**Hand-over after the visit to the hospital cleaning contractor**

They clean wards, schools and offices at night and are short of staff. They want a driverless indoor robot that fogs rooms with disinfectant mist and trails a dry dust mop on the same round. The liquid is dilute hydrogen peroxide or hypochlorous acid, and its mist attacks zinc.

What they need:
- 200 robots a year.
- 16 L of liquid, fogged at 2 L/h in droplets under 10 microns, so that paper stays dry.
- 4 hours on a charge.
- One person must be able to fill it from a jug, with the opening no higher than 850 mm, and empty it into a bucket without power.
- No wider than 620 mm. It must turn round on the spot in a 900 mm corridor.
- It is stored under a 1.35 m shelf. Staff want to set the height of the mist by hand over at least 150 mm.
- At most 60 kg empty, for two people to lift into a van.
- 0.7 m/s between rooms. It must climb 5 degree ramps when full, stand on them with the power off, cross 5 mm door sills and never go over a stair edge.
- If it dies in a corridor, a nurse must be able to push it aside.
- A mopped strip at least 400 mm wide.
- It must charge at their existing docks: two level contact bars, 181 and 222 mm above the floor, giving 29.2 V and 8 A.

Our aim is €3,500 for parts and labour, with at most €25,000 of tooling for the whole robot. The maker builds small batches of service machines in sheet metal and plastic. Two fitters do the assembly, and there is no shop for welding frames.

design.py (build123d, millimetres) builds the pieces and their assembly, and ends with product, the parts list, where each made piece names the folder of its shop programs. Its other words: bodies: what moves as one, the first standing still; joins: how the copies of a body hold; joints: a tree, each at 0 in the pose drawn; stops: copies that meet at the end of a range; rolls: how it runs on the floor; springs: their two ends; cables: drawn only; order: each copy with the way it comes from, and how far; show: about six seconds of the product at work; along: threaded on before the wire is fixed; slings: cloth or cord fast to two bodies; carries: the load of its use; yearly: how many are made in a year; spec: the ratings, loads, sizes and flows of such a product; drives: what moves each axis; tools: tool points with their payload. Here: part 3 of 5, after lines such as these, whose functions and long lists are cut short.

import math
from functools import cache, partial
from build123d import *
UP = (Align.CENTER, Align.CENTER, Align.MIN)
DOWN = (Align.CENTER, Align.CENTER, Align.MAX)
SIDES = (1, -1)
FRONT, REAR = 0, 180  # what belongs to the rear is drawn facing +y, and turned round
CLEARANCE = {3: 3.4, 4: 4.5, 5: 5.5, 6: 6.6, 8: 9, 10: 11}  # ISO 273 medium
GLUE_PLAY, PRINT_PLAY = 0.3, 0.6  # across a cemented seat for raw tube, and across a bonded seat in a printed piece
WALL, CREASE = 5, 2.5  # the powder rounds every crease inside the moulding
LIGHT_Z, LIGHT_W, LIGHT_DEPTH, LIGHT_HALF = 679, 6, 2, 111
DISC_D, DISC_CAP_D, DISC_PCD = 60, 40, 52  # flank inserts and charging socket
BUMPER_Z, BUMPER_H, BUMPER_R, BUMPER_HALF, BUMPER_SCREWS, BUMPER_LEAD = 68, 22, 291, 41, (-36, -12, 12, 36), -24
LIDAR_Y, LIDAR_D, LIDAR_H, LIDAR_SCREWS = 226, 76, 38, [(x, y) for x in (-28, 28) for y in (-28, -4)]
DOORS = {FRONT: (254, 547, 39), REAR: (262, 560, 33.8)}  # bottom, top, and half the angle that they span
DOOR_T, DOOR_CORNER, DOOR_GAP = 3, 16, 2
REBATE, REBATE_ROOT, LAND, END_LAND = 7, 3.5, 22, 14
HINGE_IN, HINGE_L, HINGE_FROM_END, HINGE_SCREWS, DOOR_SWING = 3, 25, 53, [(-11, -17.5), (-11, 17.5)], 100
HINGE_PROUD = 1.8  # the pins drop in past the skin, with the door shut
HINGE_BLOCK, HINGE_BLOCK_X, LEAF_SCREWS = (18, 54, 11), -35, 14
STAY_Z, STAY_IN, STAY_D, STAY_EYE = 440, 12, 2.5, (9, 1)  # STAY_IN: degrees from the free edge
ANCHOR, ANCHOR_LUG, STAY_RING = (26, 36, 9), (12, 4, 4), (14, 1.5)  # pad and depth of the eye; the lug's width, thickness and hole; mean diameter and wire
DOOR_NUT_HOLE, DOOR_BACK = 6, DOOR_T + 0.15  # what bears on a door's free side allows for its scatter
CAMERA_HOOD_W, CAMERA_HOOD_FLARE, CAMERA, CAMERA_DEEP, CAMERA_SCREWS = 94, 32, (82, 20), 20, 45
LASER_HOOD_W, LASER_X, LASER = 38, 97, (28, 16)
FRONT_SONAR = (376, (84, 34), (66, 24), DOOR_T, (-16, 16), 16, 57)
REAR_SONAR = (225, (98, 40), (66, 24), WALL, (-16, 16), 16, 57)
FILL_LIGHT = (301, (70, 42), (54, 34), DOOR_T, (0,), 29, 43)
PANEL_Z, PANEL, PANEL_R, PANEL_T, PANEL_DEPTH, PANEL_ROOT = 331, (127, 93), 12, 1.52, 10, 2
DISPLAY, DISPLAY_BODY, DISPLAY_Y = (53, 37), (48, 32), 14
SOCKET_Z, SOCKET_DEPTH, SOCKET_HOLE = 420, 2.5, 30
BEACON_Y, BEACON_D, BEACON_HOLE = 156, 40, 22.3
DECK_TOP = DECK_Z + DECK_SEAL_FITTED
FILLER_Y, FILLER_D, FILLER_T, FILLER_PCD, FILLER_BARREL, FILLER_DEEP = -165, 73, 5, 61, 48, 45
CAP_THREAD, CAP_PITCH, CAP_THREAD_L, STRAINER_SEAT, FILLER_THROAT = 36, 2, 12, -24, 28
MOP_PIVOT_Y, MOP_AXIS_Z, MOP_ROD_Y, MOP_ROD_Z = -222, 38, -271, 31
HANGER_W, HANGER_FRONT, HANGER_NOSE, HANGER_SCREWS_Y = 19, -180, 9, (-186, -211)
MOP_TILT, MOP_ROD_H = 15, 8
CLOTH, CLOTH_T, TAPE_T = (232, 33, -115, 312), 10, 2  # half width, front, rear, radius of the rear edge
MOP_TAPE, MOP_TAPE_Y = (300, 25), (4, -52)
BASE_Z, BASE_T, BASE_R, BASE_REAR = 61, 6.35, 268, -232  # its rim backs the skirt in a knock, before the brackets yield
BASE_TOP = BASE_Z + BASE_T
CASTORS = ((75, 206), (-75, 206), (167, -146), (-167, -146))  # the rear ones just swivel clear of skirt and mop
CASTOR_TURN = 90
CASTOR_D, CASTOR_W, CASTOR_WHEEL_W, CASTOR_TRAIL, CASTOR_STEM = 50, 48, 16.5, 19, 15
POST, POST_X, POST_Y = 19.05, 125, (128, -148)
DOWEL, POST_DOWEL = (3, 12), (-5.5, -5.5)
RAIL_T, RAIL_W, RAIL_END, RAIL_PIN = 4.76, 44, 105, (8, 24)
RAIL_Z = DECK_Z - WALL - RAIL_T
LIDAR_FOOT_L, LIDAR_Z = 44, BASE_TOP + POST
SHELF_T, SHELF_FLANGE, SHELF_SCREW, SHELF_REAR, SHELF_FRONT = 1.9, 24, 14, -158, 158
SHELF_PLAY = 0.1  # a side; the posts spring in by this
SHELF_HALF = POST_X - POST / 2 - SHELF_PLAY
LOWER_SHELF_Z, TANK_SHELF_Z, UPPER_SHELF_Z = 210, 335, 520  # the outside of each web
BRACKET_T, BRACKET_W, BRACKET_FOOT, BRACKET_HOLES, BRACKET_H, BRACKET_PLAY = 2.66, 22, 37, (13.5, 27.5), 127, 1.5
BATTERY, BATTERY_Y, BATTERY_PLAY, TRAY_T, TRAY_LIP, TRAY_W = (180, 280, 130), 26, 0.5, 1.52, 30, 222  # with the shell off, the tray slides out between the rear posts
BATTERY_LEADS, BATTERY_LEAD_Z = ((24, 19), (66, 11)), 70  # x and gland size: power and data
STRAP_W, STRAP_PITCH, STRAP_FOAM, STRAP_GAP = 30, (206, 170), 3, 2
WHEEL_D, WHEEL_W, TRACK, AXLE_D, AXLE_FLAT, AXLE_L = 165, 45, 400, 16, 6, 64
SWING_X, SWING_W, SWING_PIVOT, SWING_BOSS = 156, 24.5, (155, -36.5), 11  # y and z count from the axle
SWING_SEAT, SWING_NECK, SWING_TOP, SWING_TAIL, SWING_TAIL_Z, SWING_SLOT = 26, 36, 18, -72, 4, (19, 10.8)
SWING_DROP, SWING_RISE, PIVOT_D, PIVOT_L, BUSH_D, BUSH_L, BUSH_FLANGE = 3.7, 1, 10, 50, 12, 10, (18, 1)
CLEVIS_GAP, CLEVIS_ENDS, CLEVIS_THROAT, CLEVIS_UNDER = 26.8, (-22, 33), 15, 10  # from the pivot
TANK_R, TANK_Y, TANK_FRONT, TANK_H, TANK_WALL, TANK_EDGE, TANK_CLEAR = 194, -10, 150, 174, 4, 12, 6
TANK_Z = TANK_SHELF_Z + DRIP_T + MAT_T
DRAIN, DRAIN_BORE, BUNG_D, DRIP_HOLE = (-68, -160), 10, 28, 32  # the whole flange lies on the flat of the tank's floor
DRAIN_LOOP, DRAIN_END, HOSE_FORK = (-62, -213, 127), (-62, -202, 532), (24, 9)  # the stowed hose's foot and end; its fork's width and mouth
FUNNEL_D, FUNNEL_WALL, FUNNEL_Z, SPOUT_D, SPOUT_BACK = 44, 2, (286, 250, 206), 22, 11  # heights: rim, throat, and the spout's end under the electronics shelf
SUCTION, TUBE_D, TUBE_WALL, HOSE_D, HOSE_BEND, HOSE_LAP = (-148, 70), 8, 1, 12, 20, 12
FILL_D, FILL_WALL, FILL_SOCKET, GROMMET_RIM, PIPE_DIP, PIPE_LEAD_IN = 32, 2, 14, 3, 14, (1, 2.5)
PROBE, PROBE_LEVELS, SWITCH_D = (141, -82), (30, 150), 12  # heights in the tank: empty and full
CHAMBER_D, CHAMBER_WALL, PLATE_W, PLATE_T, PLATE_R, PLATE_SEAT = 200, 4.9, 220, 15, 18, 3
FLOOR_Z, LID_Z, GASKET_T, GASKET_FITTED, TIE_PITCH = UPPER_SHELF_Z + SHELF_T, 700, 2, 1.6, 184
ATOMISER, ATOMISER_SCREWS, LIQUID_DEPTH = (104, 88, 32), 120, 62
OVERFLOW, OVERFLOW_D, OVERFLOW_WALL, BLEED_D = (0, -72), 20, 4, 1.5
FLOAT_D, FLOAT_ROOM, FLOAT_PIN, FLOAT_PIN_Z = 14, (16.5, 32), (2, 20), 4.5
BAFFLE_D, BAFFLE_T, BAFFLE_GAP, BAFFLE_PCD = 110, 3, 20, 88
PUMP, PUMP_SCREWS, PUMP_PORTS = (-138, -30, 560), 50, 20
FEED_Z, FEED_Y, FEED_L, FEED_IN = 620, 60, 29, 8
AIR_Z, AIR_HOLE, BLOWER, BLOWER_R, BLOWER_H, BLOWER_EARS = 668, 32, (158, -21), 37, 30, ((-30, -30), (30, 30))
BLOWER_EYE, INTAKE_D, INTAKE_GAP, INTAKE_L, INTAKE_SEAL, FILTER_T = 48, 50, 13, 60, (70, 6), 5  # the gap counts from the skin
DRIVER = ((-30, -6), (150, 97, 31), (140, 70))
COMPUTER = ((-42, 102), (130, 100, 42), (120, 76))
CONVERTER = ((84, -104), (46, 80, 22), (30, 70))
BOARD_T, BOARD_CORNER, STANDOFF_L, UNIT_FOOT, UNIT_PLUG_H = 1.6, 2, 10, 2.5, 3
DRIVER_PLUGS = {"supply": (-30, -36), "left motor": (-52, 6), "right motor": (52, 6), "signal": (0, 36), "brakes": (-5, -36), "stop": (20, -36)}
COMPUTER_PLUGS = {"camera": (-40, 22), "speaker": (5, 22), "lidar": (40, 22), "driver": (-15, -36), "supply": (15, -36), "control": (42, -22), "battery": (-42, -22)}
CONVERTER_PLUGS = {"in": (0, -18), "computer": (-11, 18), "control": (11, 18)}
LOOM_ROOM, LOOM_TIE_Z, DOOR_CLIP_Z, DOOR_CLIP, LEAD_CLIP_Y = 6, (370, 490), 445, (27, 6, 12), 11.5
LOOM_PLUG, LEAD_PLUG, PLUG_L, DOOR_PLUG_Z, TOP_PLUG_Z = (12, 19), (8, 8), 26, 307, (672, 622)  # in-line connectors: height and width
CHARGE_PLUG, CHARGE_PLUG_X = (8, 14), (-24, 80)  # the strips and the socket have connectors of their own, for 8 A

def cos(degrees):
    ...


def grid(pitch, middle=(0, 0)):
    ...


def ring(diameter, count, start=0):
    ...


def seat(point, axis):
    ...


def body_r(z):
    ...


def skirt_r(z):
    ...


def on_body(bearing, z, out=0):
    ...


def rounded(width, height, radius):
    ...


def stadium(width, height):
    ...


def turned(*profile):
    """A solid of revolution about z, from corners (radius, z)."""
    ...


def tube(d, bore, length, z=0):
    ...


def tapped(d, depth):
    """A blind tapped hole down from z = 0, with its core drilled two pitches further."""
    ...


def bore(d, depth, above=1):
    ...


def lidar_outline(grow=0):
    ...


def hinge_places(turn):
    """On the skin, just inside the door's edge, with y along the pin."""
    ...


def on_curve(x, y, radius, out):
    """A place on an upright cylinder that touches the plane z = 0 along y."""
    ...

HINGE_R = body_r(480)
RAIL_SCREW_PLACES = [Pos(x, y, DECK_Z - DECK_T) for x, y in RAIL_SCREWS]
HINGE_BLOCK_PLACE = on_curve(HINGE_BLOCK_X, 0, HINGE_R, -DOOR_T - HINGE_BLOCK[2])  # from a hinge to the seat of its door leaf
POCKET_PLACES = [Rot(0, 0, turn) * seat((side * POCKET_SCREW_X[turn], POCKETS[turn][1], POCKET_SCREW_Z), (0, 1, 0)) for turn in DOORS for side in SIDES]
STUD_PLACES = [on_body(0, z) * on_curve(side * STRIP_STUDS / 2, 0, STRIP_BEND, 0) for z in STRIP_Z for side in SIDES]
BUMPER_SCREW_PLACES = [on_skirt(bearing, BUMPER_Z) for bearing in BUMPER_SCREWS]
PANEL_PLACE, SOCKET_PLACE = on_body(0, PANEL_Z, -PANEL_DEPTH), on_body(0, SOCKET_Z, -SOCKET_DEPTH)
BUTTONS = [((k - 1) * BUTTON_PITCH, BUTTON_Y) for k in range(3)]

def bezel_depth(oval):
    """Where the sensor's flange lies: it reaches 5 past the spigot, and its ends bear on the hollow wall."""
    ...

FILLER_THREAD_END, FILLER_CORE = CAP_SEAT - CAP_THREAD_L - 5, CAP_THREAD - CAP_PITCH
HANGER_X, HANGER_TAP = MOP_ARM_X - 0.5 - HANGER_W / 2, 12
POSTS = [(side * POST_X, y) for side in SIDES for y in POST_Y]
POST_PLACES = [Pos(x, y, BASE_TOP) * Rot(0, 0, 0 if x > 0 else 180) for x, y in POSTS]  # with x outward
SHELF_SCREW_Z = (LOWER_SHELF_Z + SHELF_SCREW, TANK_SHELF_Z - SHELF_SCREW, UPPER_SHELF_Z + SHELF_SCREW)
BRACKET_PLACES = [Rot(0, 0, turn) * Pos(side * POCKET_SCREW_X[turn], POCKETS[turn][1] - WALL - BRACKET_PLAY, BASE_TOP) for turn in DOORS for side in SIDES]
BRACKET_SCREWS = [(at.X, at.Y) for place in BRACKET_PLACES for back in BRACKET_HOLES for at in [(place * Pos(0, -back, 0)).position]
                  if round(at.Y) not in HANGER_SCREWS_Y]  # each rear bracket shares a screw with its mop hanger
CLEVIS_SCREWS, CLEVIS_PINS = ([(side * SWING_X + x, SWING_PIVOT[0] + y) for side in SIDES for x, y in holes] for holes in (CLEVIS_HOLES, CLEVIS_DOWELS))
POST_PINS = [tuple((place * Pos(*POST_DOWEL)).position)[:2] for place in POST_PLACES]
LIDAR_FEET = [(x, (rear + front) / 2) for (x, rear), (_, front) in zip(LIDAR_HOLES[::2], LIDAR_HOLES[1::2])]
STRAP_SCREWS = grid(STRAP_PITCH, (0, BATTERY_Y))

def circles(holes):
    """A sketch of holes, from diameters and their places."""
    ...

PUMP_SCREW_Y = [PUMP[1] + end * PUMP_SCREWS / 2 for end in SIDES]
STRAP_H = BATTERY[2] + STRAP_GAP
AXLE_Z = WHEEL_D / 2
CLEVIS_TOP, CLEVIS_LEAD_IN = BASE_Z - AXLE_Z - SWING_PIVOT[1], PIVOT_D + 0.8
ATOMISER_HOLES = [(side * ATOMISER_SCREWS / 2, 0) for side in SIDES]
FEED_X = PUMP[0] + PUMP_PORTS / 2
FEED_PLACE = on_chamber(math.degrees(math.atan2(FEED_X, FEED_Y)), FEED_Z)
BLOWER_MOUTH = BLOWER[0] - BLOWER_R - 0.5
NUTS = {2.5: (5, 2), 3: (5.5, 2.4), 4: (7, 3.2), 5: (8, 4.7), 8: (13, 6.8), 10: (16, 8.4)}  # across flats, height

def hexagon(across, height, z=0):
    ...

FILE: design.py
@cache
def make_inline_plug(size):
    """A keyed plug, latched in its socket, on an adhesive foot at x = 0; the leads run along z."""
    high, wide = size
    with BuildPart() as plug:
        Box(high, wide, PLUG_L, align=(Align.MIN, Align.CENTER, Align.CENTER))
        with Locations((high, 0, PLUG_L / 8)):
            Box(2, 4, PLUG_L / 2, align=(Align.MIN, Align.CENTER, Align.CENTER))
    return plug.part


@cache
def make_door_clip():
    """Cables pass it side by side, along x."""
    width, high, length = DOOR_CLIP
    with BuildPart() as clip:
        Box(length, width + 3, high + 3, align=UP)
        with Locations((0, 0, 1.5)):
            Box(length, width, high, align=UP, mode=Mode.SUBTRACT)
    return clip.part


CLIP_T, CLIP_W, CLIP_LEGS = 1.2, 10, 2.6


@cache
def make_lead_clip():
    """A P-clip; its origin is under the lead, which runs along y."""
    loop, bend, upper, end = (MOTOR_LEAD_D + CLIP_T) / 2, 1 + CLIP_T / 2, CLIP_LEGS - CLIP_T / 2, LEAD_CLIP_Y + CLIP_W / 2
    middle = loop + CLIP_T / 2
    fall = math.degrees(math.asin((middle - upper - bend) / (loop + bend)))
    root = (loop + bend) * cos(fall)
    with BuildPart() as clip:
        with BuildLine(Plane.XZ) as path:
            Line((end, CLIP_T / 2), (0, CLIP_T / 2))
            CenterArc((0, middle), loop, -90, -270 - fall)
            CenterArc((root, upper + bend), bend, 180 - fall, 90 + fall)
            Line((root, upper), (end, upper))
        with BuildSketch(Plane((end, 0, CLIP_T / 2), (0, 1, 0), (-1, 0, 0))):
            Rectangle(CLIP_W, CLIP_T)
        sweep(path=path.line)
        add(Pos(LEAD_CLIP_Y, 0, CLIP_LEGS) * bore(4.4, CLIP_LEGS), mode=Mode.SUBTRACT)
        fillet(clip.edges().filter_by(Axis.Z).group_by(Axis.X)[-1], 4)
    return clip.part


RING_T, RING_BARREL, RING_NECK, RING_SLEEVE = 0.8, 4, 7.8, 10.5


@cache
def make_ring_terminal():
    with BuildPart() as terminal:
        with BuildSketch():
            Circle(4.25)
            Rectangle(RING_NECK - 0.2, 3.4, align=(Align.MIN, Align.CENTER))
            Circle(2.15, mode=Mode.SUBTRACT)
        extrude(amount=RING_T)
        add(seat((RING_NECK - RING_T, 0, RING_BARREL / 2), (1, 0, 0)) * tube(RING_BARREL, RING_BARREL - 2 * RING_T, 4.8))
    return terminal.part


@cache
def make_terminal_sleeve():
    with BuildPart() as sleeve:
        add(seat((RING_NECK, 0, RING_BARREL / 2), (1, 0, 0)) * tube(4.9, RING_BARREL + 0.06, RING_SLEEVE))
    return sleeve.part


# ---------------------------------------------------------------- bought: wheels

def castor_axle(y=0):
    return Location((CASTOR_TRAIL, y, CASTOR_D / 2 - BASE_Z), (90, 0, 0))


@cache
def make_castor_stem():
    with BuildPart() as stem:
        add([turned((0, CASTOR_STEM), (4, CASTOR_STEM), (5, CASTOR_STEM - 1), (5, 0), (4, 0), (4, -25.5), (0, -25.5)), hexagon(16, -3)])
    return stem.part


@cache
def make_castor_hood():
    gap = CASTOR_W - 2 * CASTOR_WHEEL_W
    with BuildPart() as hood:
        with BuildSketch(Plane.XZ):
            with Locations((CASTOR_TRAIL, CASTOR_D / 2 - BASE_Z)):
                Circle(CASTOR_D / 2 + 3)
                Rectangle(3 * CASTOR_D, 3 * CASTOR_D, rotation=35, align=(Align.CENTER, Align.MAX), mode=Mode.SUBTRACT)
        extrude(amount=CASTOR_W / 2 - 0.5, both=True)
        fillet(hood.edges().filter_by(GeomType.CIRCLE), 1.5)
        with Locations((0, 0, -3.2)):
            Cylinder(gap / 2 + 1.5, CASTOR_D / 2, align=DOWN)
        with Locations([castor_axle(side * (CASTOR_W + gap) / 4) for side in SIDES]):
            Cylinder(CASTOR_D / 2 + 1, CASTOR_WHEEL_W, mode=Mode.SUBTRACT)
        with Locations(castor_axle()):
            Cylinder(0.3 * CASTOR_D, gap)
            Cylinder(3, CASTOR_W - 8)
        add(bore(8.2, 25.7), mode=Mode.SUBTRACT)
    return hood.part


@cache
def make_castor_wheel():
    """One of the twins; its origin is the castor's."""
    inner, outer = CASTOR_W / 2 - CASTOR_WHEEL_W + 0.3, CASTOR_W / 2
    with BuildPart() as wheel:
        add(castor_axle() * turned((3.1, inner), (CASTOR_D / 2, inner), (CASTOR_D / 2, outer), (18, outer), (18, outer - 1.5), (6, outer - 1.5), (6, outer), (0, outer),
                                   (0, outer - 3.9), (3.1, outer - 3.9)))
        fillet(wheel.edges().filter_by(GeomType.CIRCLE).group_by(SortBy.RADIUS)[-1], 2.5)
    return wheel.part


# The hub motor, a 6.5 inch scooter type: z runs outward from the middle of the tyre
RIM_R, DRUM_R, MAGNET_R, STATOR_R, YOKE_R, STACK, TEETH, MAGNETS = 65, 58.5, 53, 52.5, 32, 25, 27, 30
BACK_IRON = 3  # the steel ring behind the magnets
MOTOR_FACE, COVER_T, MOTOR_LEAD_D = WHEEL_W / 2, 4.5, 7
MOTOR_BEARINGS = ((17, 35, 10, -17), (12, 28, 8, 10))  # 6003 and 6001: bore, outside, width, z
# Its brake lies on the outer face: springs press the armature on a lining with 350 N, for 5 N m, and the coil draws it off. It is drawn released
BRAKE_R, BRAKE_L, LINING_T, BRAKE_GAP, ARMATURE_T, BRAKE_PIN_D, BRAKE_PCD = 40, 20, 1.5, 0.2, 3, 5, 36
BRAKE_FACE, BRAKE_BACK, BRAKE_PINS = MOTOR_FACE + LINING_T + BRAKE_GAP + ARMATURE_T, MOTOR_FACE + BRAKE_L, ring(BRAKE_PCD, 3)
RELEASE_L, RELEASE_T, RELEASE_HUB, RELEASE_BOSS, RELEASE_KNOB, RELEASE_RAMP, RELEASE_SWING = 54, 2.5, 52, 16, 12, 0.4, 30


def brake_flat():
    """The flat by which the axle takes the brake's torque."""
    return Solid.make_box(10, 2, BRAKE_BACK - BRAKE_FACE, Plane((-5, MOTOR_BEARINGS[1][0] / 2 - 1, BRAKE_FACE), (1, 0, 0), (0, 0, 1)))


@cache
def make_brake_magnet():
    """Its coil and springs are potted in it, and its leads pass through the axle. The release lever turns on the boss at its back."""
    axle = MOTOR_BEARINGS[1][0]
    with BuildPart() as magnet:
        add([tube(2 * BRAKE_R, axle, BRAKE_BACK - BRAKE_FACE, BRAKE_FACE), brake_flat()])
        add([tube(RELEASE_BOSS, axle, RELEASE_T + 0.1, BRAKE_BACK), tube(RELEASE_BOSS + 6, axle, 1.5, BRAKE_BACK + RELEASE_T + 0.1)])
        extrude(Pos(0, 0, BRAKE_FACE) * circles({BRAKE_PIN_D + 0.1: BRAKE_PINS}), BRAKE_BACK - BRAKE_FACE, mode=Mode.SUBTRACT)
    return magnet.part


@cache
def make_brake_armature():
    """Three pins guide it in the magnet; their heads stand over the release lever."""
    heads = BRAKE_BACK + RELEASE_T + RELEASE_RAMP
    with BuildPart() as armature:
        add(tube(2 * BRAKE_R, 20, ARMATURE_T, BRAKE_FACE - ARMATURE_T))
        extrude(Pos(0, 0, BRAKE_FACE) * circles({BRAKE_PIN_D: BRAKE_PINS}), heads - BRAKE_FACE)
        extrude(Pos(0, 0, heads) * circles({BRAKE_PIN_D + 3: BRAKE_PINS}), 1.5)
    return armature.part


@cache
def make_release_lever():
    """Its knob hangs just under the hem, beside the wheel. Pushed over to its detent with about 40 N, it slides three ramps under the armature's
    pin heads and holds the brake off without power. A switch then opens the coil's circuit, and the driver refuses to run."""
    with BuildPart() as lever:
        with BuildSketch(Plane.XY.offset(BRAKE_BACK)):
            Circle(RELEASE_HUB / 2)
            SlotCenterPoint((0, -RELEASE_L / 2), (0, -RELEASE_L), RELEASE_KNOB + 2)
            Circle(RELEASE_BOSS / 2 + 0.05, mode=Mode.SUBTRACT)
        extrude(amount=RELEASE_T)
        with Locations([(x, y, BRAKE_BACK + RELEASE_T) for x, y in ring(BRAKE_PCD, 3, -RELEASE_SWING)]):
            Cone(BRAKE_PIN_D + 1.5, BRAKE_PIN_D - 1, RELEASE_RAMP, align=UP)
        with BuildSketch(Plane.XY.offset(BRAKE_BACK)):
            with PolarLocations(0, 3):
                SlotArc(Edge.make_circle(BRAKE_PCD / 2, start_angle=-RELEASE_SWING, end_angle=0), BRAKE_PIN_D + 0.1)
        extrude(amount=2 * RELEASE_T, mode=Mode.SUBTRACT)
        add(Pos(0, -RELEASE_L, BRAKE_BACK) * bore(RELEASE_KNOB, RELEASE_KNOB, 0))
    return lever.part


@cache
def make_brake_lining():
    return tube(2 * BRAKE_R, 2 * BRAKE_R - 18, LINING_T, MOTOR_FACE)


@cache
def make_brake_cap():
    """It turns with the drum and laps the magnet closely, which keeps the lining dry."""
    return tube(2 * BRAKE_R + 4, 2 * BRAKE_R + 1, BRAKE_L - 1, MOTOR_FACE)


@cache
def make_motor_axle():
    (big, _, big_w, big_z), (small, _, _, small_z) = MOTOR_BEARINGS
    with BuildPart() as axle:
        add(turned((4.5, -AXLE_L), (AXLE_D / 2, -AXLE_L), (AXLE_D / 2, big_z), (big / 2, big_z), (big / 2, big_z + big_w), (10, big_z + big_w), (10, small_z),
                   (small / 2, small_z), (small / 2, BRAKE_BACK), (2, BRAKE_BACK), (2, -2), (4.5, -2)))
        add(brake_flat(), mode=Mode.SUBTRACT)
        with Locations((0, -AXLE_FLAT, SWING_X + SWING_W / 2 - TRACK / 2)):
            Box(AXLE_D, 5, SWING_W + 0.1, align=(Align.CENTER, Align.MAX, Align.MAX), mode=Mode.SUBTRACT)  # the clamp lies in this flat
        add(seat((0, 10, -4.5), (0, 1, 0)) * bore(4.6, 10), mode=Mode.SUBTRACT)
    return axle.part


def stator_section():
    with BuildSketch() as section:
        Circle(YOKE_R + 5)
        with PolarLocations((STATOR_R + YOKE_R) / 2, TEETH):
            Rectangle(STATOR_R - YOKE_R - 2, 4.5)
        with PolarLocations(STATOR_R - 1.3, TEETH):
            Rectangle(2.2, 9.5)
        Circle(YOKE_R, mode=Mode.SUBTRACT)
    return section.sketch


@cache
def make_motor_stator():
    with BuildPart() as stator:
        extrude(stator_section(), STACK / 2, both=True)
        add(turned((10, -2), (YOKE_R + 1, -2), (YOKE_R + 1, 1), (14, 1), (14, 8), (10, 8)))
    return stator.part


@cache
def make_motor_winding():
    with BuildPart() as winding:
        add(tube(2 * STATOR_R - 6, 2 * YOKE_R + 11, STACK + 7, -STACK / 2 - 3.5))
        extrude(stator_section(), STACK / 2, both=True, mode=Mode.SUBTRACT)
    return winding.part


@cache
def make_motor_sensor_board():
    """Three Hall sensors and the encoder's reader."""
    return tube(2 * YOKE_R - 2, 46, 1.6, -3.6)


@cache
def make_motor_magnets():
    with BuildPart() as magnets:
        add(tube(2 * DRUM_R, 2 * (DRUM_R - BACK_IRON), STACK + 1, -STACK / 2 - 0.5))
        with PolarLocations(MAGNET_R + 1.5, MAGNETS):
            Box(3, 10, STACK + 1)
    return magnets.part


@cache
def make_motor_drum():
    inside, outside, width, z = MOTOR_BEARINGS[1]
    return turned((inside / 2 + 1, MOTOR_FACE), (RIM_R, MOTOR_FACE), (RIM_R, COVER_T - MOTOR_FACE), (DRUM_R, COVER_T - MOTOR_FACE), (DRUM_R, MOTOR_FACE - 4), (outside / 2 + 4, MOTOR_FACE - 4),
                  (outside / 2 + 4, z), (outside / 2, z), (outside / 2, z + width), (outside / 2 - 2, z + width), (outside / 2 - 2, z + width + 1), (inside / 2 + 1, z + width + 1))


@cache
def make_motor_cover():
    _, outside, width, z = MOTOR_BEARINGS[0]
    back = COVER_T - MOTOR_FACE
    with BuildPart() as cover:
        add(turned((15, -MOTOR_FACE), (DRUM_R - 6, -MOTOR_FACE), (DRUM_R - 3, back - 2.3), (RIM_R, back - 2.3), (RIM_R, back), (outside / 2 + 4, back), (outside / 2 + 4, z + width),
                   (outside / 2, z + width), (outside / 2, z), (15, z)))
        with Locations([(x, y, back - 2.3) for x, y in ring(RIM_R + DRUM_R - 1, 6)]):
            Cone(2.4, 3.6, 2.2, align=DOWN)  # the heads of its screws
    return cover.part


@cache
def make_motor_seal():
    lip = AXLE_D / 2 - 0.7
    return turned((lip, -MOTOR_FACE), (15, -MOTOR_FACE), (15, 5 - MOTOR_FACE), (13.5, 5 - MOTOR_FACE), (13.5, 1.5 - MOTOR_FACE), (10, 1.5 - MOTOR_FACE), (9.5, 4 - MOTOR_FACE), (lip, 4 - MOTOR_FACE))


@cache
def make_motor_race(bearing, outer):
    inside, outside, width, z = MOTOR_BEARINGS[bearing]
    parting = inside + 0.32 * (outside - inside)
    return tube(outside, parting + 0.1, width, z) if outer else tube(parting, inside, width, z)


@cache
def make_tyre():
    with BuildPart() as tyre:
        add(tube(WHEEL_D, 2 * RIM_R, WHEEL_W, -MOTOR_FACE))
        fillet(tyre.edges().filter_by(GeomType.CIRCLE).group_by(SortBy.RADIUS)[-1], 10)
    return tyre.part


# ---------------------------------------------------------------- bought: what shows on the skin

LIDAR_BASE_H = 18


@cache
def make_lidar_base():
    with BuildPart() as base:
        extrude(lidar_outline(), LIDAR_BASE_H)
        Cylinder(10, LIDAR_BASE_H + 10, align=UP)
        add([seat((x, y, 0), (0, 0, -1)) * tapped(3, 7) for x, y in LIDAR_SCREWS], mode=Mode.SUBTRACT)
    return base.part


@cache
def make_lidar_head():
    low, radius = LIDAR_BASE_H + 0.2, LIDAR_D / 2 - 1
    with BuildPart() as head:
        add(turned((10.1, low), (radius, low), (radius, LIDAR_H - 2), (radius - 2, LIDAR_H), (0, LIDAR_H), (0, low + 10), (10.1, low + 10)))
        add([seat((side * 9, -radius, low + 9), (0, -1, 0)) * bore(10, 4) for side in SIDES], mode=Mode.SUBTRACT)
    return head.part


CAMERA_HOLES = [seat((side * CAMERA_SCREWS / 2, 0, -DOOR_T - CAMERA_DEEP), (0, 0, -1)) for side in SIDES]


@cache
def make_camera():
    back = -DOOR_T - CAMERA_DEEP
    with BuildPart() as camera:
        extrude(Pos(0, 0, back) * stadium(*CAMERA), 2 - back)
        chamfer(camera.faces().sort_by(Axis.Z)[-1].edges(), 0.8)
        extrude(Pos(0, 0, 1) * stadium(CAMERA[0] - 9, CAMERA[1] - 9), 1, mode=Mode.SUBTRACT)
        add([place * tapped(3, 5) for place in CAMERA_HOLES], mode=Mode.SUBTRACT)
    return camera.part


@cache
def make_camera_window():
    with BuildPart() as window:
        extrude(Pos(0, 0, 1) * stadium(CAMERA[0] - 9, CAMERA[1] - 9), 0.6)
    return window.part


LASER_DEEP = 18


@cache
def make_drop_laser():
    with BuildPart() as laser:
        extrude(Pos(0, 0, 1) * rounded(*LASER, 3), -LASER_DEEP - 1)
        extrude(Pos(0, 0, -DOOR_T) * rounded(LASER[0] + 5, LASER[1] + 5, 3), -2)
        add([Pos(side * 6, 0, 1) * bore(9, 1.5) for side in SIDES], mode=Mode.SUBTRACT)
    return laser.part


MODULE_FLANGE, MODULE_DEEP = 2, 14


@cache
def make_oval_module(oval):
    """A pair of sonar transducers or the fill light, on a flange behind its bezel."""
    _, _, spigot, _, lenses, lens_d, screws = oval
    back = -bezel_depth(oval)
    with BuildPart() as module:
        extrude(Pos(0, 0, back) * stadium(spigot[0] + 10, spigot[1] + 10), -MODULE_FLANGE)
        extrude(Pos(0, 0, back) * rounded(screws - 10, spigot[1] - 2, 4), -MODULE_DEEP)
        add([Pos(x, 0, 0) * turned((0, back), (lens_d / 2, back), (lens_d / 2, 1.2), (lens_d / 2 - 1, 2.2), (0, 2.2)) for x in lenses])
        add([Pos(side * screws / 2, 0, back) * bore(2.5, MODULE_FLANGE) for side in SIDES], mode=Mode.SUBTRACT)
    return module.part


@cache
def make_light_strip():
    """It is pushed into its groove; the barb along each edge is not drawn"""
    with BuildPart() as strip:
        with BuildSketch(Plane.YZ.rotated((0, 0, 1 - LIGHT_HALF))):
            with Locations((body_r(LIGHT_Z) - LIGHT_DEPTH, LIGHT_Z)):
                Rectangle(LIGHT_DEPTH + 0.3, LIGHT_W + 0.2, align=(Align.MIN, Align.CENTER))
        revolve(axis=Axis.Z, revolution_arc=2 * LIGHT_HALF - 2)
    return strip.part


BUMPER_RAIL_T = 7


def bumper_band(*profile):
    with BuildPart() as band:
        with BuildSketch(Plane.YZ.rotated((0, 0, -BUMPER_HALF))):
            Polygon(*profile, align=None)
        revolve(axis=Axis.Z, revolution_arc=2 * BUMPER_HALF)
    return band.part


@cache
def make_bumper_rail():
    low, high = BUMPER_Z - BUMPER_H / 2, BUMPER_Z + BUMPER_H / 2
    with BuildPart() as rail:
        add(bumper_band((skirt_r(low), low), (skirt_r(BUMPER_Z) + BUMPER_RAIL_T, low), (skirt_r(BUMPER_Z) + BUMPER_RAIL_T, high), (skirt_r(high), high)))
        add([place * bore(4, 0.5, BUMPER_RAIL_T + 0.5) for place in BUMPER_SCREW_PLACES], mode=Mode.SUBTRACT)
    return rail.part


@cache
def make_bumper_rubber():
    low, high, root = BUMPER_Z - BUMPER_H / 2, BUMPER_Z + BUMPER_H / 2, skirt_r(BUMPER_Z) + BUMPER_RAIL_T
    with BuildPart() as rubber:
        add(bumper_band((root, low), (BUMPER_R, low), (BUMPER_R, high), (root, high)))
        fillet(rubber.edges().filter_by(GeomType.CIRCLE).group_by(SortBy.RADIUS)[-1], 3)
    return rubber.part


KNUCKLE_D, KNUCKLE_L, LEAF_T, HINGE_PIN = 5, 12, 1.2, 2
LEAF_SCREW_PLACES = [HINGE_BLOCK_PLACE * seat((0, side * LEAF_SCREWS / 2, -LEAF_T), (0, 0, -1)) for side in SIDES]


def hinge_layer(outer, inner, low, high, length):
    """A leaf's share of a layer under the skin, from x = low to high."""
    with BuildPart() as layer:
        with Locations(Pos(0, 0, -HINGE_R) * Rot(90, 0, 0)):
            Cylinder(HINGE_R + outer, length)
            Cylinder(HINGE_R + inner, length, mode=Mode.SUBTRACT)
        with Locations(((low + high) / 2, 0, 0)):
            Box(high - low, length, 40, mode=Mode.INTERSECT)
    return layer.part


@cache
def make_frame_leaf():
    with BuildPart() as leaf:
        add([hinge_layer(LEAF_T - REBATE + 0.05, 0.05 - REBATE, -15, end, length) for end, length in ((-4.3, 43), (3, HINGE_L))])
        with BuildSketch(Plane.XZ):
            with Locations((0, HINGE_PROUD)):
                Circle(KNUCKLE_D / 2)
                Rectangle(4, HINGE_PROUD + REBATE - 0.5, align=(Align.CENTER, Align.MAX))
                Circle(HINGE_PIN / 2 + 0.02, mode=Mode.SUBTRACT)
        extrude(amount=KNUCKLE_L / 2, both=True)
        add([on_curve(x, y, HINGE_R, -REBATE) * bore(3.2, 1, 2) for x, y in HINGE_SCREWS], mode=Mode.SUBTRACT)
    return leaf.part


@cache
def make_door_leaf():
    """Its second crank reaches behind the hinge block."""
    width, _, high = HINGE_BLOCK
    with BuildPart() as leaf:
        with BuildSketch(Plane.XZ):
            Polygon((-2, HINGE_PROUD + 0.3), (-3.8, -2.2), (-4.1, -3.3), (-7.5, -3.3), (-7.5, -4.2), (-2.8, -4.2), (-0.5, HINGE_PROUD - 2), align=None)
            with Locations((0, HINGE_PROUD)):
                Circle(KNUCKLE_D / 2)
                Circle(HINGE_PIN / 2 + 0.02, mode=Mode.SUBTRACT)
        extrude(amount=HINGE_L / 2, both=True)
        Box(13, KNUCKLE_L + 0.3, 13, mode=Mode.SUBTRACT)
        add(hinge_layer(-DOOR_T - 0.05, -DOOR_T - LEAF_T - 0.05, HINGE_BLOCK_X + width / 2 + 1, -7, HINGE_L))
        with Locations(HINGE_BLOCK_PLACE * Pos(width / 2 + 0.3 + LEAF_T, 0, -LEAF_T)):
            for size in ((width + LEAF_T, HINGE_L, LEAF_T), (LEAF_T, HINGE_L, high + LEAF_T - 0.4)):
                Box(*size, align=(Align.MAX, Align.CENTER, Align.MIN))
        add([place * bore(CLEARANCE[3], LEAF_T) for place in LEAF_SCREW_PLACES], mode=Mode.SUBTRACT)
    return leaf.part


@cache
def make_hinge_pin():
    r, end = HINGE_PIN / 2, HINGE_L / 2
    return turned((0, -end), (r - 0.4, -end), (r, 1 - end), (r, end), (r + 0.5, end), (r + 0.5, end + 1), (0, end + 1))


@cache
def make_hinge_block():
    """Bonded inside a door on the bench, in a jig that takes the door by its edges. The leaf is screwed into its pocket, which sets the gap."""
    width, length, high = HINGE_BLOCK
    with BuildPart() as block:
        extrude(Pos(0, 0, -LEAF_T) * rounded(width, length, 3), high + 2 * LEAF_T)
        add(HINGE_BLOCK_PLACE.inverse() * hinge_layer(0, -DOOR_T - 0.1, HINGE_BLOCK_X - width, HINGE_BLOCK_X + width, 2 * length), mode=Mode.SUBTRACT)
        Box(width, HINGE_L + PRINT_PLAY, LEAF_T, align=DOWN, mode=Mode.SUBTRACT)
        extrude(circles({2.3: [(0, side * LEAF_SCREWS / 2) for side in SIDES]}), high - 2, mode=Mode.SUBTRACT)
    return block.part


RING_DROP, EYE_DROP = STAY_RING[0] / 2 + 0.9, STAY_RING[0] / 2 + 1.4  # each hangs in the one above


def stay_ring(turn):
    return on_body(DOORS[turn][2] - STAY_IN, STAY_Z, -DOOR_T - ANCHOR[2]) * Pos(0, -RING_DROP)


@cache
def make_stay_ring():
    """It links the stay to the anchor of the open door, by hand."""
    with BuildPart() as link:
        Torus(STAY_RING[0] / 2, STAY_RING[1] / 2)
    return link.part


def stay_ends(turn):
    """Where a door's stay hangs in its ring, and where it is screwed to the post by the door's free edge, with z through each eye."""
    post = POST_Y[0] if turn == FRONT else -POST_Y[1]
    return stay_ring(turn) * Pos(-STAY_EYE[1] / 2, -EYE_DROP) * Rot(0, 90, 0), Location(Plane((POST_X, post + POST / 2, STAY_Z), (-1, 0, 0), (0, 1, 0)))


def stay_length(turn):
    """From eye to eye when the door is open."""
    door, post = (end.position for end in stay_ends(turn))
    pin = hinge_places(turn)[0] * Pos(0, 0, HINGE_PROUD)
    return round(((pin * Rot(0, DOOR_SWING, 0) * pin.inverse() * Pos(door)).position - post).length)


STAY_HANGS = {FRONT: (96, 168), REAR: (86, 203)}  # where its door-side leg hangs, clear of the hoods and the tank


@cache
def make_door_stay(turn):
    """A cord that hangs in a loop behind the shut door, and takes a push on the open door off the hinges."""
    eyes = stay_ends(turn)
    door, post = ((eye * Pos(0, 0, STAY_D / 2 + 0.1) * Pos(0, -4, 0)).position for eye in eyes)
    down = (eyes[0] * Pos(0, -9, 0)).position - eyes[0].position

    def way(z):
        with BuildLine() as line:
            FilletPolyline(door, door + down, (*STAY_HANGS[turn], STAY_Z - 42), (*STAY_HANGS[turn], z), (post.X, post.Y + 6, z), (post.X, post.Y + 6, STAY_Z - 40),
                           post - Vector(0, 0, 12), post, radius=5)
        return line.line

    path = way(300 - (stay_length(turn) - 8 - sum(edge.length for edge in way(300).edges())) / 2)
    with BuildPart() as stay:
        with BuildSketch(Plane(door, z_dir=down)):
            Circle(STAY_D / 2)
        sweep(path=path)
        add([eye * tube(STAY_EYE[0], 4.3, STAY_EYE[1]) for eye in eyes])
    return stay.part


DISPLAY_DEEP = 20


@cache
def make_display():
    """It snaps into the panel with a barb at each end."""
    half = DISPLAY_BODY[0] / 2
    with BuildPart() as display:
        extrude(rounded(*DISPLAY, 1.5), 1.5)
        extrude(Pos(0, 0, 1.2) * rounded(DISPLAY[0] - 6, DISPLAY[1] - 6, 0.5), 1, mode=Mode.SUBTRACT)
        extrude(rounded(*DISPLAY_BODY, 1.2), -DISPLAY_DEEP)
        with BuildSketch(Plane.XZ):
            Polygon((half + 0.7, -PANEL_T), (half, -PANEL_T - 4), (-half, -PANEL_T - 4), (-half - 0.7, -PANEL_T), align=None)
        extrude(amount=5, both=True)
    return display.part


SWITCH_THREAD_L, SWITCH_DEEP, SWITCH_NUT_H, STOP_TRAVEL, START_TRAVEL = 12, 26, 3, 4, 2.5


def switch_body(d, collar, high, well, well_deep):
    return turned((0, -SWITCH_DEEP), (d / 2 - 1, -SWITCH_DEEP), (d / 2 - 1, -SWITCH_THREAD_L), (d / 2, -SWITCH_THREAD_L), (d / 2, 0), (collar / 2, 0), (collar / 2, high - 0.8),
                  (collar / 2 - 0.8, high), (well / 2 + 0.1, high), (well / 2 + 0.1, high - well_deep), (0, high - well_deep))


@cache
def make_stop_body():
    return switch_body(16, 20, 2, 12, 3 + STOP_TRAVEL)


@cache
def make_stop_head():
    with BuildPart() as head:
        add(turned((0, -1), (6, -1), (6, 2 + STOP_TRAVEL), (10, 2 + STOP_TRAVEL), (11.5, 8), (11.5, 13), (0, 13)))
        fillet(head.edges().sort_by(Axis.Z)[-1], 3)
    return head.part


@cache
def make_start_body():
    return switch_body(19, 22, 2, 14.5, 2.5 + START_TRAVEL)


@cache
def make_start_button():
    return turned((0, -0.5), (7.25, -0.5), (7.25, 2.3), (0, 2.3))


@cache
def make_key_body():
    return switch_body(19, 22, 4, 13, 12)


@cache
def make_key():
    """The lock's plug with its key."""
    with BuildPart() as key:
        add(turned((0, -8), (6.5, -8), (6.5, 4.5), (0, 4.5)))
        with BuildSketch(Plane.YZ.rotated((0, 0, 35))):
            Rectangle(7, 12, align=(Align.CENTER, Align.MIN))
            with Locations((0, 15)):
                Circle(8.5)
            with Locations((0, 19)):
                Circle(2, mode=Mode.SUBTRACT)
        extrude(amount=1, both=True)
    return key.part


SOCKET_DEEP, SOCKET_CUP, SOCKET_POLES = 24, (3.5, 8), ring(9, 3, 90)  # the solder cups on its back


@cache
def make_charging_socket():
    mouth = DISC_CAP_D / 2 - 8
    with BuildPart() as socket:
        add(turned((0, -SOCKET_DEEP), (SOCKET_HOLE / 2 - 0.4, -SOCKET_DEEP), (SOCKET_HOLE / 2 - 0.4, 0), (DISC_D / 2, 0), (DISC_D / 2, SOCKET_DEPTH), (mouth, SOCKET_DEPTH), (mouth, -12), (0, -12)))
        with Locations([(x, y, -12) for x, y in SOCKET_POLES]):
            Cylinder(1.25, 8, align=UP)
        add([Pos(x, y, -SOCKET_DEEP) * tube(SOCKET_CUP[0], SOCKET_CUP[0] - 1.2, -SOCKET_CUP[1]) for x, y in SOCKET_POLES])
        add([Pos(x, y, SOCKET_DEPTH) * bore(2.9, SOCKET_DEPTH) for x, y in ring(DISC_PCD, 4, 45)], mode=Mode.SUBTRACT)
    return socket.part


@cache
def make_socket_cap():
    plug = DISC_CAP_D / 2 - 7.8
    return turned((0, SOCKET_DEPTH + 4), (DISC_CAP_D / 2 - 1.5, SOCKET_DEPTH + 4), (DISC_CAP_D / 2, SOCKET_DEPTH + 2.5), (DISC_CAP_D / 2, SOCKET_DEPTH), (plug, SOCKET_DEPTH), (plug, -3), (plug - 2, -3), (plug - 2, SOCKET_DEPTH), (0, SOCKET_DEPTH))


BEACON_FOOT, BEACON_H, BEACON_DEEP = 5, 28, 22


@cache
def make_beacon_base():
    return turned((0, -BEACON_DEEP), (9, -BEACON_DEEP), (9, -12), (11, -12), (11, 0), (BEACON_D / 2, 0), (BEACON_D / 2, BEACON_FOOT), (0, BEACON_FOOT))


@cache
def make_beacon_dome():
    with BuildPart() as dome:
        with Locations((0, 0, BEACON_FOOT)):
            Cylinder(BEACON_D / 2, BEACON_H - BEACON_FOOT, align=UP)
        fillet(dome.edges().sort_by(Axis.Z)[-1], BEACON_D / 2 - 1)
    return dome.part


SPEAKER_D, SPEAKER_H = 45, 14


@cache
def make_speaker():
    rim = SPEAKER_D / 2
    return turned((0, -SPEAKER_H), (rim, -SPEAKER_H), (rim, 0), (rim - 2, 0), (rim - 2, -2.5), (0, -2.5))


@cache
def make_mop_tape():
    """A run of hook-and-loop tape across the mop."""
    with BuildPart() as tape:
        Box(*MOP_TAPE, TAPE_T, align=DOWN)
    return tape.part


# ---------------------------------------------------------------- bought: units inside

BATTERY_GLANDS = [Location(Plane((x, -BATTERY[1] / 2, BATTERY_LEAD_Z), (1, 0, 0), (0, -1, 0))) for x, _ in BATTERY_LEADS]


@cache
def make_battery():
    with BuildPart() as battery:
        Box(*BATTERY, align=UP)
        fillet(battery.edges(), 4)
        add([place * hexagon(size, 10) for place, (_, size) in zip(BATTERY_GLANDS, BATTERY_LEADS)])
    return battery.part


@cache
def make_strap_foam():
    with BuildPart() as foam:
        Box(160, 25, STRAP_FOAM, align=DOWN)
    return foam.part


def cased_unit(unit, fins, plugs):
    """An aluminium case with cooling fins, on a foot with four holes."""
    _, (length, width, height), pitch = unit
    lengthwise = length > width
    case = (length - 20, width) if lengthwise else (length, width - 20)
    with BuildPart() as box:
        extrude(rounded(length, width, 3), UNIT_FOOT)
        extrude(circles({CLEARANCE[4]: grid(pitch)}), UNIT_FOOT, mode=Mode.SUBTRACT)
        Box(*case, height, align=UP)
        with Locations((0, 0, height)):
            with GridLocations((case[0] - 6) / fins, 0, fins, 1):
                Box((case[0] - 6) / fins - 2, case[1], 5, align=DOWN, mode=Mode.SUBTRACT)
        with Locations([(x, y, height + UNIT_PLUG_H) for x, y in plugs.values()]):
            Box(15, 12, UNIT_PLUG_H + 6, align=DOWN)
    return box.part


@cache
def make_motor_driver():
    return cased_unit(DRIVER, 16, DRIVER_PLUGS)


@cache
def make_converter():
    return cased_unit(CONVERTER, 6, CONVERTER_PLUGS)


@cache
def make_computer():
    _, (_, width, height), _ = COMPUTER
    with BuildPart() as computer:
        add(cased_unit(COMPUTER, 14, COMPUTER_PLUGS))
        for x in (-10, 30):  # the aerials
            add(seat((x, width / 2, height - 12), (0, 1, 0)) * turned((0, 0), (3.5, 0), (3.5, 8), (0, 8)))
            add(Pos(x, width / 2 + 9, height - 17) * turned((0, 0), (4.5, 0), (3.5, 60), (0, 60)))
    return computer.part


ATOMISER_LEAD = (0, 36)


@cache
def make_atomiser():
    with BuildPart() as atomiser:
        extrude(rounded(*ATOMISER[:2], 6), ATOMISER[2])
        extrude(stadium(ATOMISER_SCREWS + 16, 16), 3)
        extrude(circles({CLEARANCE[3]: ATOMISER_HOLES}), 3, mode=Mode.SUBTRACT)
        for x, y in grid((40, 40)):  # four 20 mm ceramic discs, each under its screwed ring
            add(Pos(x, y, ATOMISER[2]) * tube(28, 18, 1.5))
            add(Pos(x, y, ATOMISER[2]) * bore(18, 3), mode=Mode.SUBTRACT)
        add(Pos(*ATOMISER_LEAD, ATOMISER[2]) * hexagon(11, 8))
    return atomiser.part


PUMP_HEAD, PUMP_BARB, PUMP_MOTOR, PUMP_FOOT = 30, 15, 45, 3.5
PUMP_HOLES = [seat((-SHELF_HALF - PUMP[0], y - PUMP[1], SHELF_SCREW_Z[2] - PUMP[2]), (1, 0, 0)) for y in PUMP_SCREW_Y]

@cache
def make_pump():
    """A motor, a diaphragm head with two barbs, and a foot that is screwed on from outside the frame."""
    with BuildPart() as pump:
        extrude(Plane.XZ.offset(-PUMP_HEAD) * rounded(42, 40, 8), PUMP_HEAD)
        add(seat((0, 0, 0), (0, 1, 0)) * bore(28, PUMP_MOTOR, 0))
        with Locations((-SHELF_HALF - PUMP[0], 0, SHELF_SCREW_Z[2] - PUMP[2] - 6)):
            Box(PUMP_FOOT, PUMP_SCREWS + 12, PUMP[2] - SHELF_SCREW_Z[2] + 12, align=(Align.MAX, Align.CENTER, Align.MIN))
        with Locations((-SHELF_HALF - PUMP[0], 0, 0)):
            Box(14, PUMP_SCREWS, 12, align=(Align.MAX, Align.CENTER, Align.CENTER))
        for side in SIDES:
            port = seat((side * PUMP_PORTS / 2, PUMP_HEAD, 0), (0, 1, 0))
            add(port * turned((0, 0), (4.2, 0), (4.2, PUMP_BARB - 5), (4.6, PUMP_BARB - 5), (3.8, PUMP_BARB), (0, PUMP_BARB)))
            add(port * bore(5, 8, PUMP_BARB), mode=Mode.SUBTRACT)
        add([place * bore(CLEARANCE[4], PUMP_FOOT) for place in PUMP_HOLES], mode=Mode.SUBTRACT)
        add(seat((0, PUMP_HEAD - 6, 0), (0, 1, 0)) * bore(30, 6, 0), mode=Mode.SUBTRACT)
    return pump.part


def hose(*corners):
    with BuildPart() as part:
        with BuildLine() as path:
            FilletPolyline(*corners, radius=HOSE_BEND)
        with BuildSketch(Plane(corners[0], z_dir=Vector(corners[1]) - Vector(corners[0]))):
            Circle(HOSE_D / 2)
            Circle(TUBE_D / 2 - 0.1, mode=Mode.SUBTRACT)
        sweep(path=path.line)
    return part.part


HOSE_START = PUMP[1] + PUMP_HEAD + 1


@cache
def make_suction_hose():
    x, y = SUCTION
    return hose((x, HOSE_START, PUMP[2]), (x, y, PUMP[2]), (x, y, PUMP[2] - HOSE_BEND - HOSE_LAP + 1))


@cache
def make_feed_hose():
    end = (FEED_PLACE * Pos(0, 0, FEED_L - FEED_IN - HOSE_LAP)).position
    return hose((FEED_X, HOSE_START, PUMP[2]), (FEED_X, FEED_Y, PUMP[2]), (FEED_X, FEED_Y, FEED_Z), tuple(end))


BUNG_L, VALVE_THREAD, VALVE_PITCH, VALVE_THREAD_L, VALVE_HALF, VALVE_BARB = 16, 13.157, 1.337, 9, 12, 18  # G1/4
VALVE_Z = TANK_Z - BUNG_L - VALVE_HALF


@cache
def make_drain_hose():
    """Taken from its fork, it reaches over the rear door's sill into a bucket."""
    spout = (DRAIN[0], DRAIN[1] - SPOUT_BACK)
    return hose((*DRAIN, VALVE_Z - VALVE_HALF - 1), (*DRAIN, FUNNEL_Z[0] - 11), (*spout, FUNNEL_Z[1] + 3), (*spout, DRAIN_LOOP[2]), DRAIN_LOOP, DRAIN_END)


@cache
def make_drain_bung():
    return turned((DRAIN_BORE / 2, 0), (BUNG_D / 2, 0), (BUNG_D / 2, -4), (10, -4), (10, -BUNG_L), (VALVE_THREAD / 2, -BUNG_L), (VALVE_THREAD / 2, VALVE_THREAD_L + 2 - BUNG_L), (DRAIN_BORE / 2, VALVE_THREAD_L + 2 - BUNG_L))


@cache
def make_valve_body():
    """Its stem points to -y."""
    end = -VALVE_HALF - VALVE_BARB
    with BuildPart() as body:
        add(hexagon(20, 2 * VALVE_HALF, -VALVE_HALF))
        add(turned((0, VALVE_HALF + VALVE_THREAD_L), (VALVE_THREAD / 2, VALVE_HALF + VALVE_THREAD_L), (VALVE_THREAD / 2, 0), (4.2, 0), (4.2, end + 5), (4.6, end + 5), (3.8, end), (0, end)))
        add(seat((0, 0, 0), (0, -1, 0)) * turned((0, 0), (5, 0), (5, 16), (0, 16)))
        Cylinder(3, 80, mode=Mode.SUBTRACT)
        Sphere(6.1, mode=Mode.SUBTRACT)
        add(seat((0, 0, 0), (0, -1, 0)) * bore(5.2, 0, 17), mode=Mode.SUBTRACT)
    return body.part


@cache
def make_valve_handle():
    """Ball, stem and lever, drawn shut."""
    with BuildPart() as handle:
        Sphere(6, rotation=(90, 0, 0))
        add(seat((0, 0, 0), (0, -1, 0)) * bore(5, 0, 17))
        Cylinder(3, 20, rotation=(0, 90, 0), mode=Mode.SUBTRACT)
        with BuildSketch(Plane.XZ.offset(16.2)):
            Circle(5)
            SlotOverall(26, 5.5)
        extrude(amount=9)
    return handle.part


SWITCH_PROUD = 12


@cache
def make_level_switch():
    """An optical switch: its prism stands in the liquid."""
    with BuildPart() as switch:
        add(turned((0, -18), (SWITCH_D / 2, -12), (SWITCH_D / 2, GROMMET_RIM), (9, GROMMET_RIM), (9, 7), (5, 7), (5, SWITCH_PROUD), (0, SWITCH_PROUD)))
    return switch.part


@cache
def make_level_probe():
    """A bung, and a stem with two reed switches; each float rides between its clips, and passes the grommet."""
    bung, foot = FILL_D / 2, PROBE_LEVELS[0] - 14 - TANK_H
    with BuildPart() as probe:
        add(turned((0, foot), (4, foot), (4, -11), (bung - 1, -11), (bung, -8), (bung, GROMMET_RIM), (bung + 3, GROMMET_RIM), (bung + 3, 7), (5, 7), (5, SWITCH_PROUD), (0, SWITCH_PROUD)))
        with Locations([(0, 0, z - TANK_H) for z in PROBE_LEVELS]):
            Cylinder(12, 16)
    return probe.part


@cache
def make_float_ball():
    with BuildPart() as ball:
        Sphere(FLOAT_D / 2)
    return ball.part


@cache
def make_foam_ring(outside, inside, length):
    return tube(outside, inside, length)


@cache
def make_strainer():
    rim, basket, deep = FILLER_CORE / 2 - 0.3, FILLER_THROAT / 2 - 1.5, 40
    with BuildPart() as strainer:
        add(turned((basket - 1, 2), (rim, 2), (rim, 0), (basket, 0), (basket, -deep), (0, -deep), (0, 1 - deep), (basket - 1, 1 - deep)))
        with Locations((0, 0, -deep / 2)):
            with PolarLocations(basket, 12):
                Box(4, 3, deep - 8, mode=Mode.SUBTRACT)
    return strainer.part


BLOWER_EAR_T = 3


@cache
def make_blower_housing():
    with BuildPart() as housing:
        for inset, mode in ((0, Mode.ADD), (2, Mode.SUBTRACT)):
            with BuildSketch(Plane.XY.offset(inset)):
                Circle(BLOWER_R - inset)
                with Locations((0, -BLOWER[1])):
                    Rectangle(BLOWER[0] - BLOWER_MOUTH, BLOWER_H - 2 * inset, align=(Align.MAX, Align.CENTER))
            extrude(amount=BLOWER_H - 2 * inset, mode=mode)
        Cylinder(BLOWER_EYE / 2, 2, align=UP, mode=Mode.SUBTRACT)
        with Locations((0, 0, BLOWER_H)):
            Cylinder(11, 14, align=DOWN)  # the motor's stator
        with BuildSketch():
            SlotCenterPoint((0, 0), BLOWER_EARS[0], 11)
            Circle(BLOWER_R - 1, mode=Mode.SUBTRACT)
            add(circles({3.2: BLOWER_EARS}), mode=Mode.SUBTRACT)
        extrude(amount=BLOWER_EAR_T)
    return housing.part


@cache
def make_blower_wheel():
    with BuildPart() as wheel:
        add(turned((11.1, 3), (30, 3), (30, 4.5), (14, 4.5), (14, 16), (0, 16), (0, 14.1), (11.1, 14.1)))
        with Locations((0, 0, 4)):
            with PolarLocations(26, 24):
                Box(8, 0.9, BLOWER_H - 8, rotation=(0, 0, 35), align=UP)
    return wheel.part


@cache
def make_air_filter():
    """It is changed from outside, with the air inlet off."""
    return bore(INTAKE_D + 1, FILTER_T, 0)


# ---------------------------------------------------------------- where each copy stands

HERE, FLIP, BEHIND = Location(), Rot(0, 180, 0), Rot(0, 0, REAR)


def level(points, z, turn=HERE):
    return [Pos(x, y, z) * turn for x, y in points]


def shifted(places, z, turn=HERE):
    return [place * Pos(0, 0, z) * turn for place in places]


def across(x, y, z=MOP_AXIS_Z):
    """A right and a left place, each with z outward."""
    return [Location(Plane((side * x, y, z), (0, side, 0), (side, 0, 0))) for side in SIDES]


def on_flange(side, y, z):
    """On the outside of a shelf's flange, with z outward."""
    return seat((side * SHELF_HALF, y, z), (side, 0, 0))


def unit_place(unit):
    return Pos(*unit[0], LOWER_SHELF_Z + SHELF_T)


BOARD_Z, SPRING_Z, BAFFLE_Z = LOWER_SHELF_Z + STANDOFF_L, AXLE_Z + SWING_TOP, LID_Z + PLATE_SEAT - BAFFLE_GAP - BAFFLE_T
FLOAT_Z = FLOAT_PIN_Z + (FLOAT_PIN[0] + FLOAT_D) / 2
FLOAT_LIFT = round(FLOAT_ROOM[1] - math.sqrt((FLOAT_D / 2) ** 2 - (OVERFLOW_D / 2 - OVERFLOW_WALL) ** 2) - FLOAT_Z, 1)
BATTERY_PLACE, LIDAR_PLACE, BLOWER_PLACE = Pos(0, BATTERY_Y, BASE_TOP + TRAY_T), Pos(0, LIDAR_Y, LIDAR_Z), Pos(*BLOWER, AIR_Z - BLOWER_H / 2)
FILLER_PLACE, BEACON_PLACE = Pos(0, FILLER_Y, DECK_TOP), Pos(0, BEACON_Y, DECK_TOP)
CASTOR_PLACES = level(CASTORS, BASE_Z, Rot(0, 0, CASTOR_TURN))
SWING_PLACES = [Pos(side * SWING_X, 0, AXLE_Z) for side in SIDES]
CLEVIS_PLACES = [place * Pos(0, *SWING_PIVOT) for place in SWING_PLACES]
PIVOT_PLACES, MOTOR_PLACES = across(SWING_X, SWING_PIVOT[0], AXLE_Z + SWING_PIVOT[1]), across(TRACK / 2, 0, AXLE_Z)
SHELF_PLACES = [on_flange(side, y, z) for z in SHELF_SCREW_Z for side in SIDES for y in POST_Y]
PUMP_PLACES = [on_flange(-1, y, SHELF_SCREW_Z[2]) for y in PUMP_SCREW_Y]
TIE_PLACES = [*(seat((PUMP[0] + side * PUMP_PORTS / 2, HOSE_START + 5, PUMP[2]), (0, 1, 0)) * Rot(0, 0, 90) for side in SIDES), Pos(*SUCTION, PUMP[2] - HOSE_BEND - 5),
              FEED_PLACE * Pos(0, 0, FEED_L - FEED_IN - 6), Pos(*DRAIN, VALVE_Z - VALVE_HALF - 8) * Rot(0, 0, 90)]
STRAP_PLACES = [BATTERY_PLACE * Pos(0, side * STRAP_PITCH[1] / 2) for side in SIDES]
MOP_PLACE = Pos(0, MOP_ROD_Y, MOP_ROD_Z) * Rot(-MOP_TILT, 0, 0) * Pos(0, 0, -MOP_ROD_H)
MOP_PIVOT_PLACES = across(HANGER_X + HANGER_W / 2, MOP_PIVOT_Y)
ANCHOR_PLACES = [Rot(0, 0, turn) * on_body(DOORS[turn][2] - STAY_IN, STAY_Z) for turn in DOORS]
STAY_POST_PLACES = [Rot(0, 0, turn) * stay_ends(turn)[1] for turn in DOORS]
DOOR_CLIP_PLACES = [Rot(0, 0, turn) * on_body(STAY_IN - DOORS[turn][2], DOOR_CLIP_Z, -DOOR_BACK) * FLIP for turn in DOORS]
CASTOR_AXLES = [place * castor_axle() * turn for place in CASTOR_PLACES for turn in (HERE, FLIP)]
LEAD_CLIP_PLACES = [Location(Plane((side * SHELF_HALF, side * LEAD_CLIP_Y, SHELF_SCREW_Z[0]), (0, side, 0), (side, 0, 0))) for side in SIDES]
RISING_LOOMS = [Pos(POST_X, POST_Y[0]), Pos(-POST_X, POST_Y[1]) * BEHIND, Pos(POST_X, POST_Y[1])]  # on the posts' outer faces
DOOR_LOOMS = [Pos(-POST_X, POST_Y[0]) * Rot(0, 0, 90), Pos(POST_X, POST_Y[1]) * Rot(0, 0, -90)]  # on the posts by their hinges
DOOR_PLUGS = [post * Pos(POST / 2, 0, DOOR_PLUG_Z) for post in DOOR_LOOMS]
TOP_PLUGS = [post * Pos(POST / 2, 0, z) for post, z in zip(RISING_LOOMS, TOP_PLUG_Z)]  # under the deck
SILL_PLUGS = [Location(Plane((0, y - end * PLUG_L / 2, TANK_SHELF_Z - SHELF_T), (0, 0, -1), (0, end, 0))) for y, end in zip((SHELF_FRONT, SHELF_REAR), SIDES)]  # behind each door
CHARGE_PLUGS = [Pos(x, 0) * plug for x, plug in zip(CHARGE_PLUG_X, SILL_PLUGS)]
TERMINAL_PLACES = [STUD_PLACES[3 * k] * Pos(0, 0, -WALL - 0.9 - NUTS[4][1]) * FLIP * Rot(0, 0, 180 * (1 - k)) for k in range(2)]
FRONT_SONAR_PLACE, FILL_LIGHT_PLACE, REAR_SONAR_PLACE = on_body(0, FRONT_SONAR[0]), on_body(0, FILL_LIGHT[0]), on_body(180, REAR_SONAR[0])
OVALS = [(FRONT_SONAR_PLACE, FRONT_SONAR), (FILL_LIGHT_PLACE, FILL_LIGHT), (REAR_SONAR_PLACE, REAR_SONAR)]
PANEL_FACE = BEHIND * PANEL_PLACE * Pos(0, 0, PANEL_T)
BUTTON_PLACES = [PANEL_FACE * place for place in level(BUTTONS, 0)]

AT = {
    # Frame
    "Base plate": [Pos(0, 0, BASE_Z)],
    "Post": POST_PLACES,
    "Post pin": level(POST_PINS, BASE_TOP - DOWEL[1] / 2),
    "Post screw": level(POSTS, BASE_Z, FLIP),
    "Right rail": [Pos(0, 0, RAIL_Z)],
    "Left rail": [Pos(0, 0, RAIL_Z)],
    "Rail pin": level(POSTS, RAIL_Z + RAIL_T - RAIL_PIN[1]),
    "Rail screw": RAIL_SCREW_PLACES,
    "Lower shelf": [Pos(0, 0, LOWER_SHELF_Z)],
    "Tank shelf": [Pos(0, 0, TANK_SHELF_Z) * FLIP],
    "Upper shelf": [Pos(0, 0, UPPER_SHELF_Z)],
    "Shelf screw": shifted(SHELF_PLACES, SHELF_PLAY + POST),
    "Flange nut": shifted(SHELF_PLACES, -SHELF_T, FLIP),
    "Shell bracket": BRACKET_PLACES,
    "Bracket nut": shifted(POCKET_PLACES, -WALL - BRACKET_PLAY - BRACKET_T, FLIP),
    "Bracket screw": level(BRACKET_SCREWS, BASE_TOP + BRACKET_T),
    "Battery tray": shifted([BATTERY_PLACE], -TRAY_T),
    "Battery": [BATTERY_PLACE],
    "Battery strap": STRAP_PLACES,
    "Strap foam": shifted(STRAP_PLACES, STRAP_H),
    "Strap screw": level(STRAP_SCREWS, BASE_TOP + 2 * TRAY_T),
    "Lidar foot": level(LIDAR_FEET, BASE_TOP),
    "Foot screw": level(LIDAR_FEET, BASE_Z, FLIP),
    # Wheels
    "Castor stem": CASTOR_PLACES,
    "Castor hood": CASTOR_PLACES,
    "Castor wheel": [axle * castor_axle().inverse() for axle in CASTOR_AXLES],
    "Castor nut": shifted(CASTOR_PLACES, BASE_T),
    "Clevis": CLEVIS_PLACES,
    "Clevis pin": level(CLEVIS_PINS, BASE_Z - DOWEL[1] / 2),
    "Clevis screw": level(CLEVIS_SCREWS, BASE_Z - CLEVIS_TOP - CLEVIS_UNDER, FLIP),
    "Swing arm": SWING_PLACES,
    "Pivot bush": [pivot * turn * Pos(0, 0, SWING_W / 2) for pivot in PIVOT_PLACES for turn in (HERE, FLIP)],
    "Pivot screw": shifted(PIVOT_PLACES, -PIVOT_L / 2),
    "Pivot washer": shifted(PIVOT_PLACES, -PIVOT_L / 2, FLIP),
    "Pivot nut": shifted(PIVOT_PLACES, -PIVOT_L / 2 - 1.6, FLIP),
    "Axle clamp": shifted(SWING_PLACES, -AXLE_FLAT),
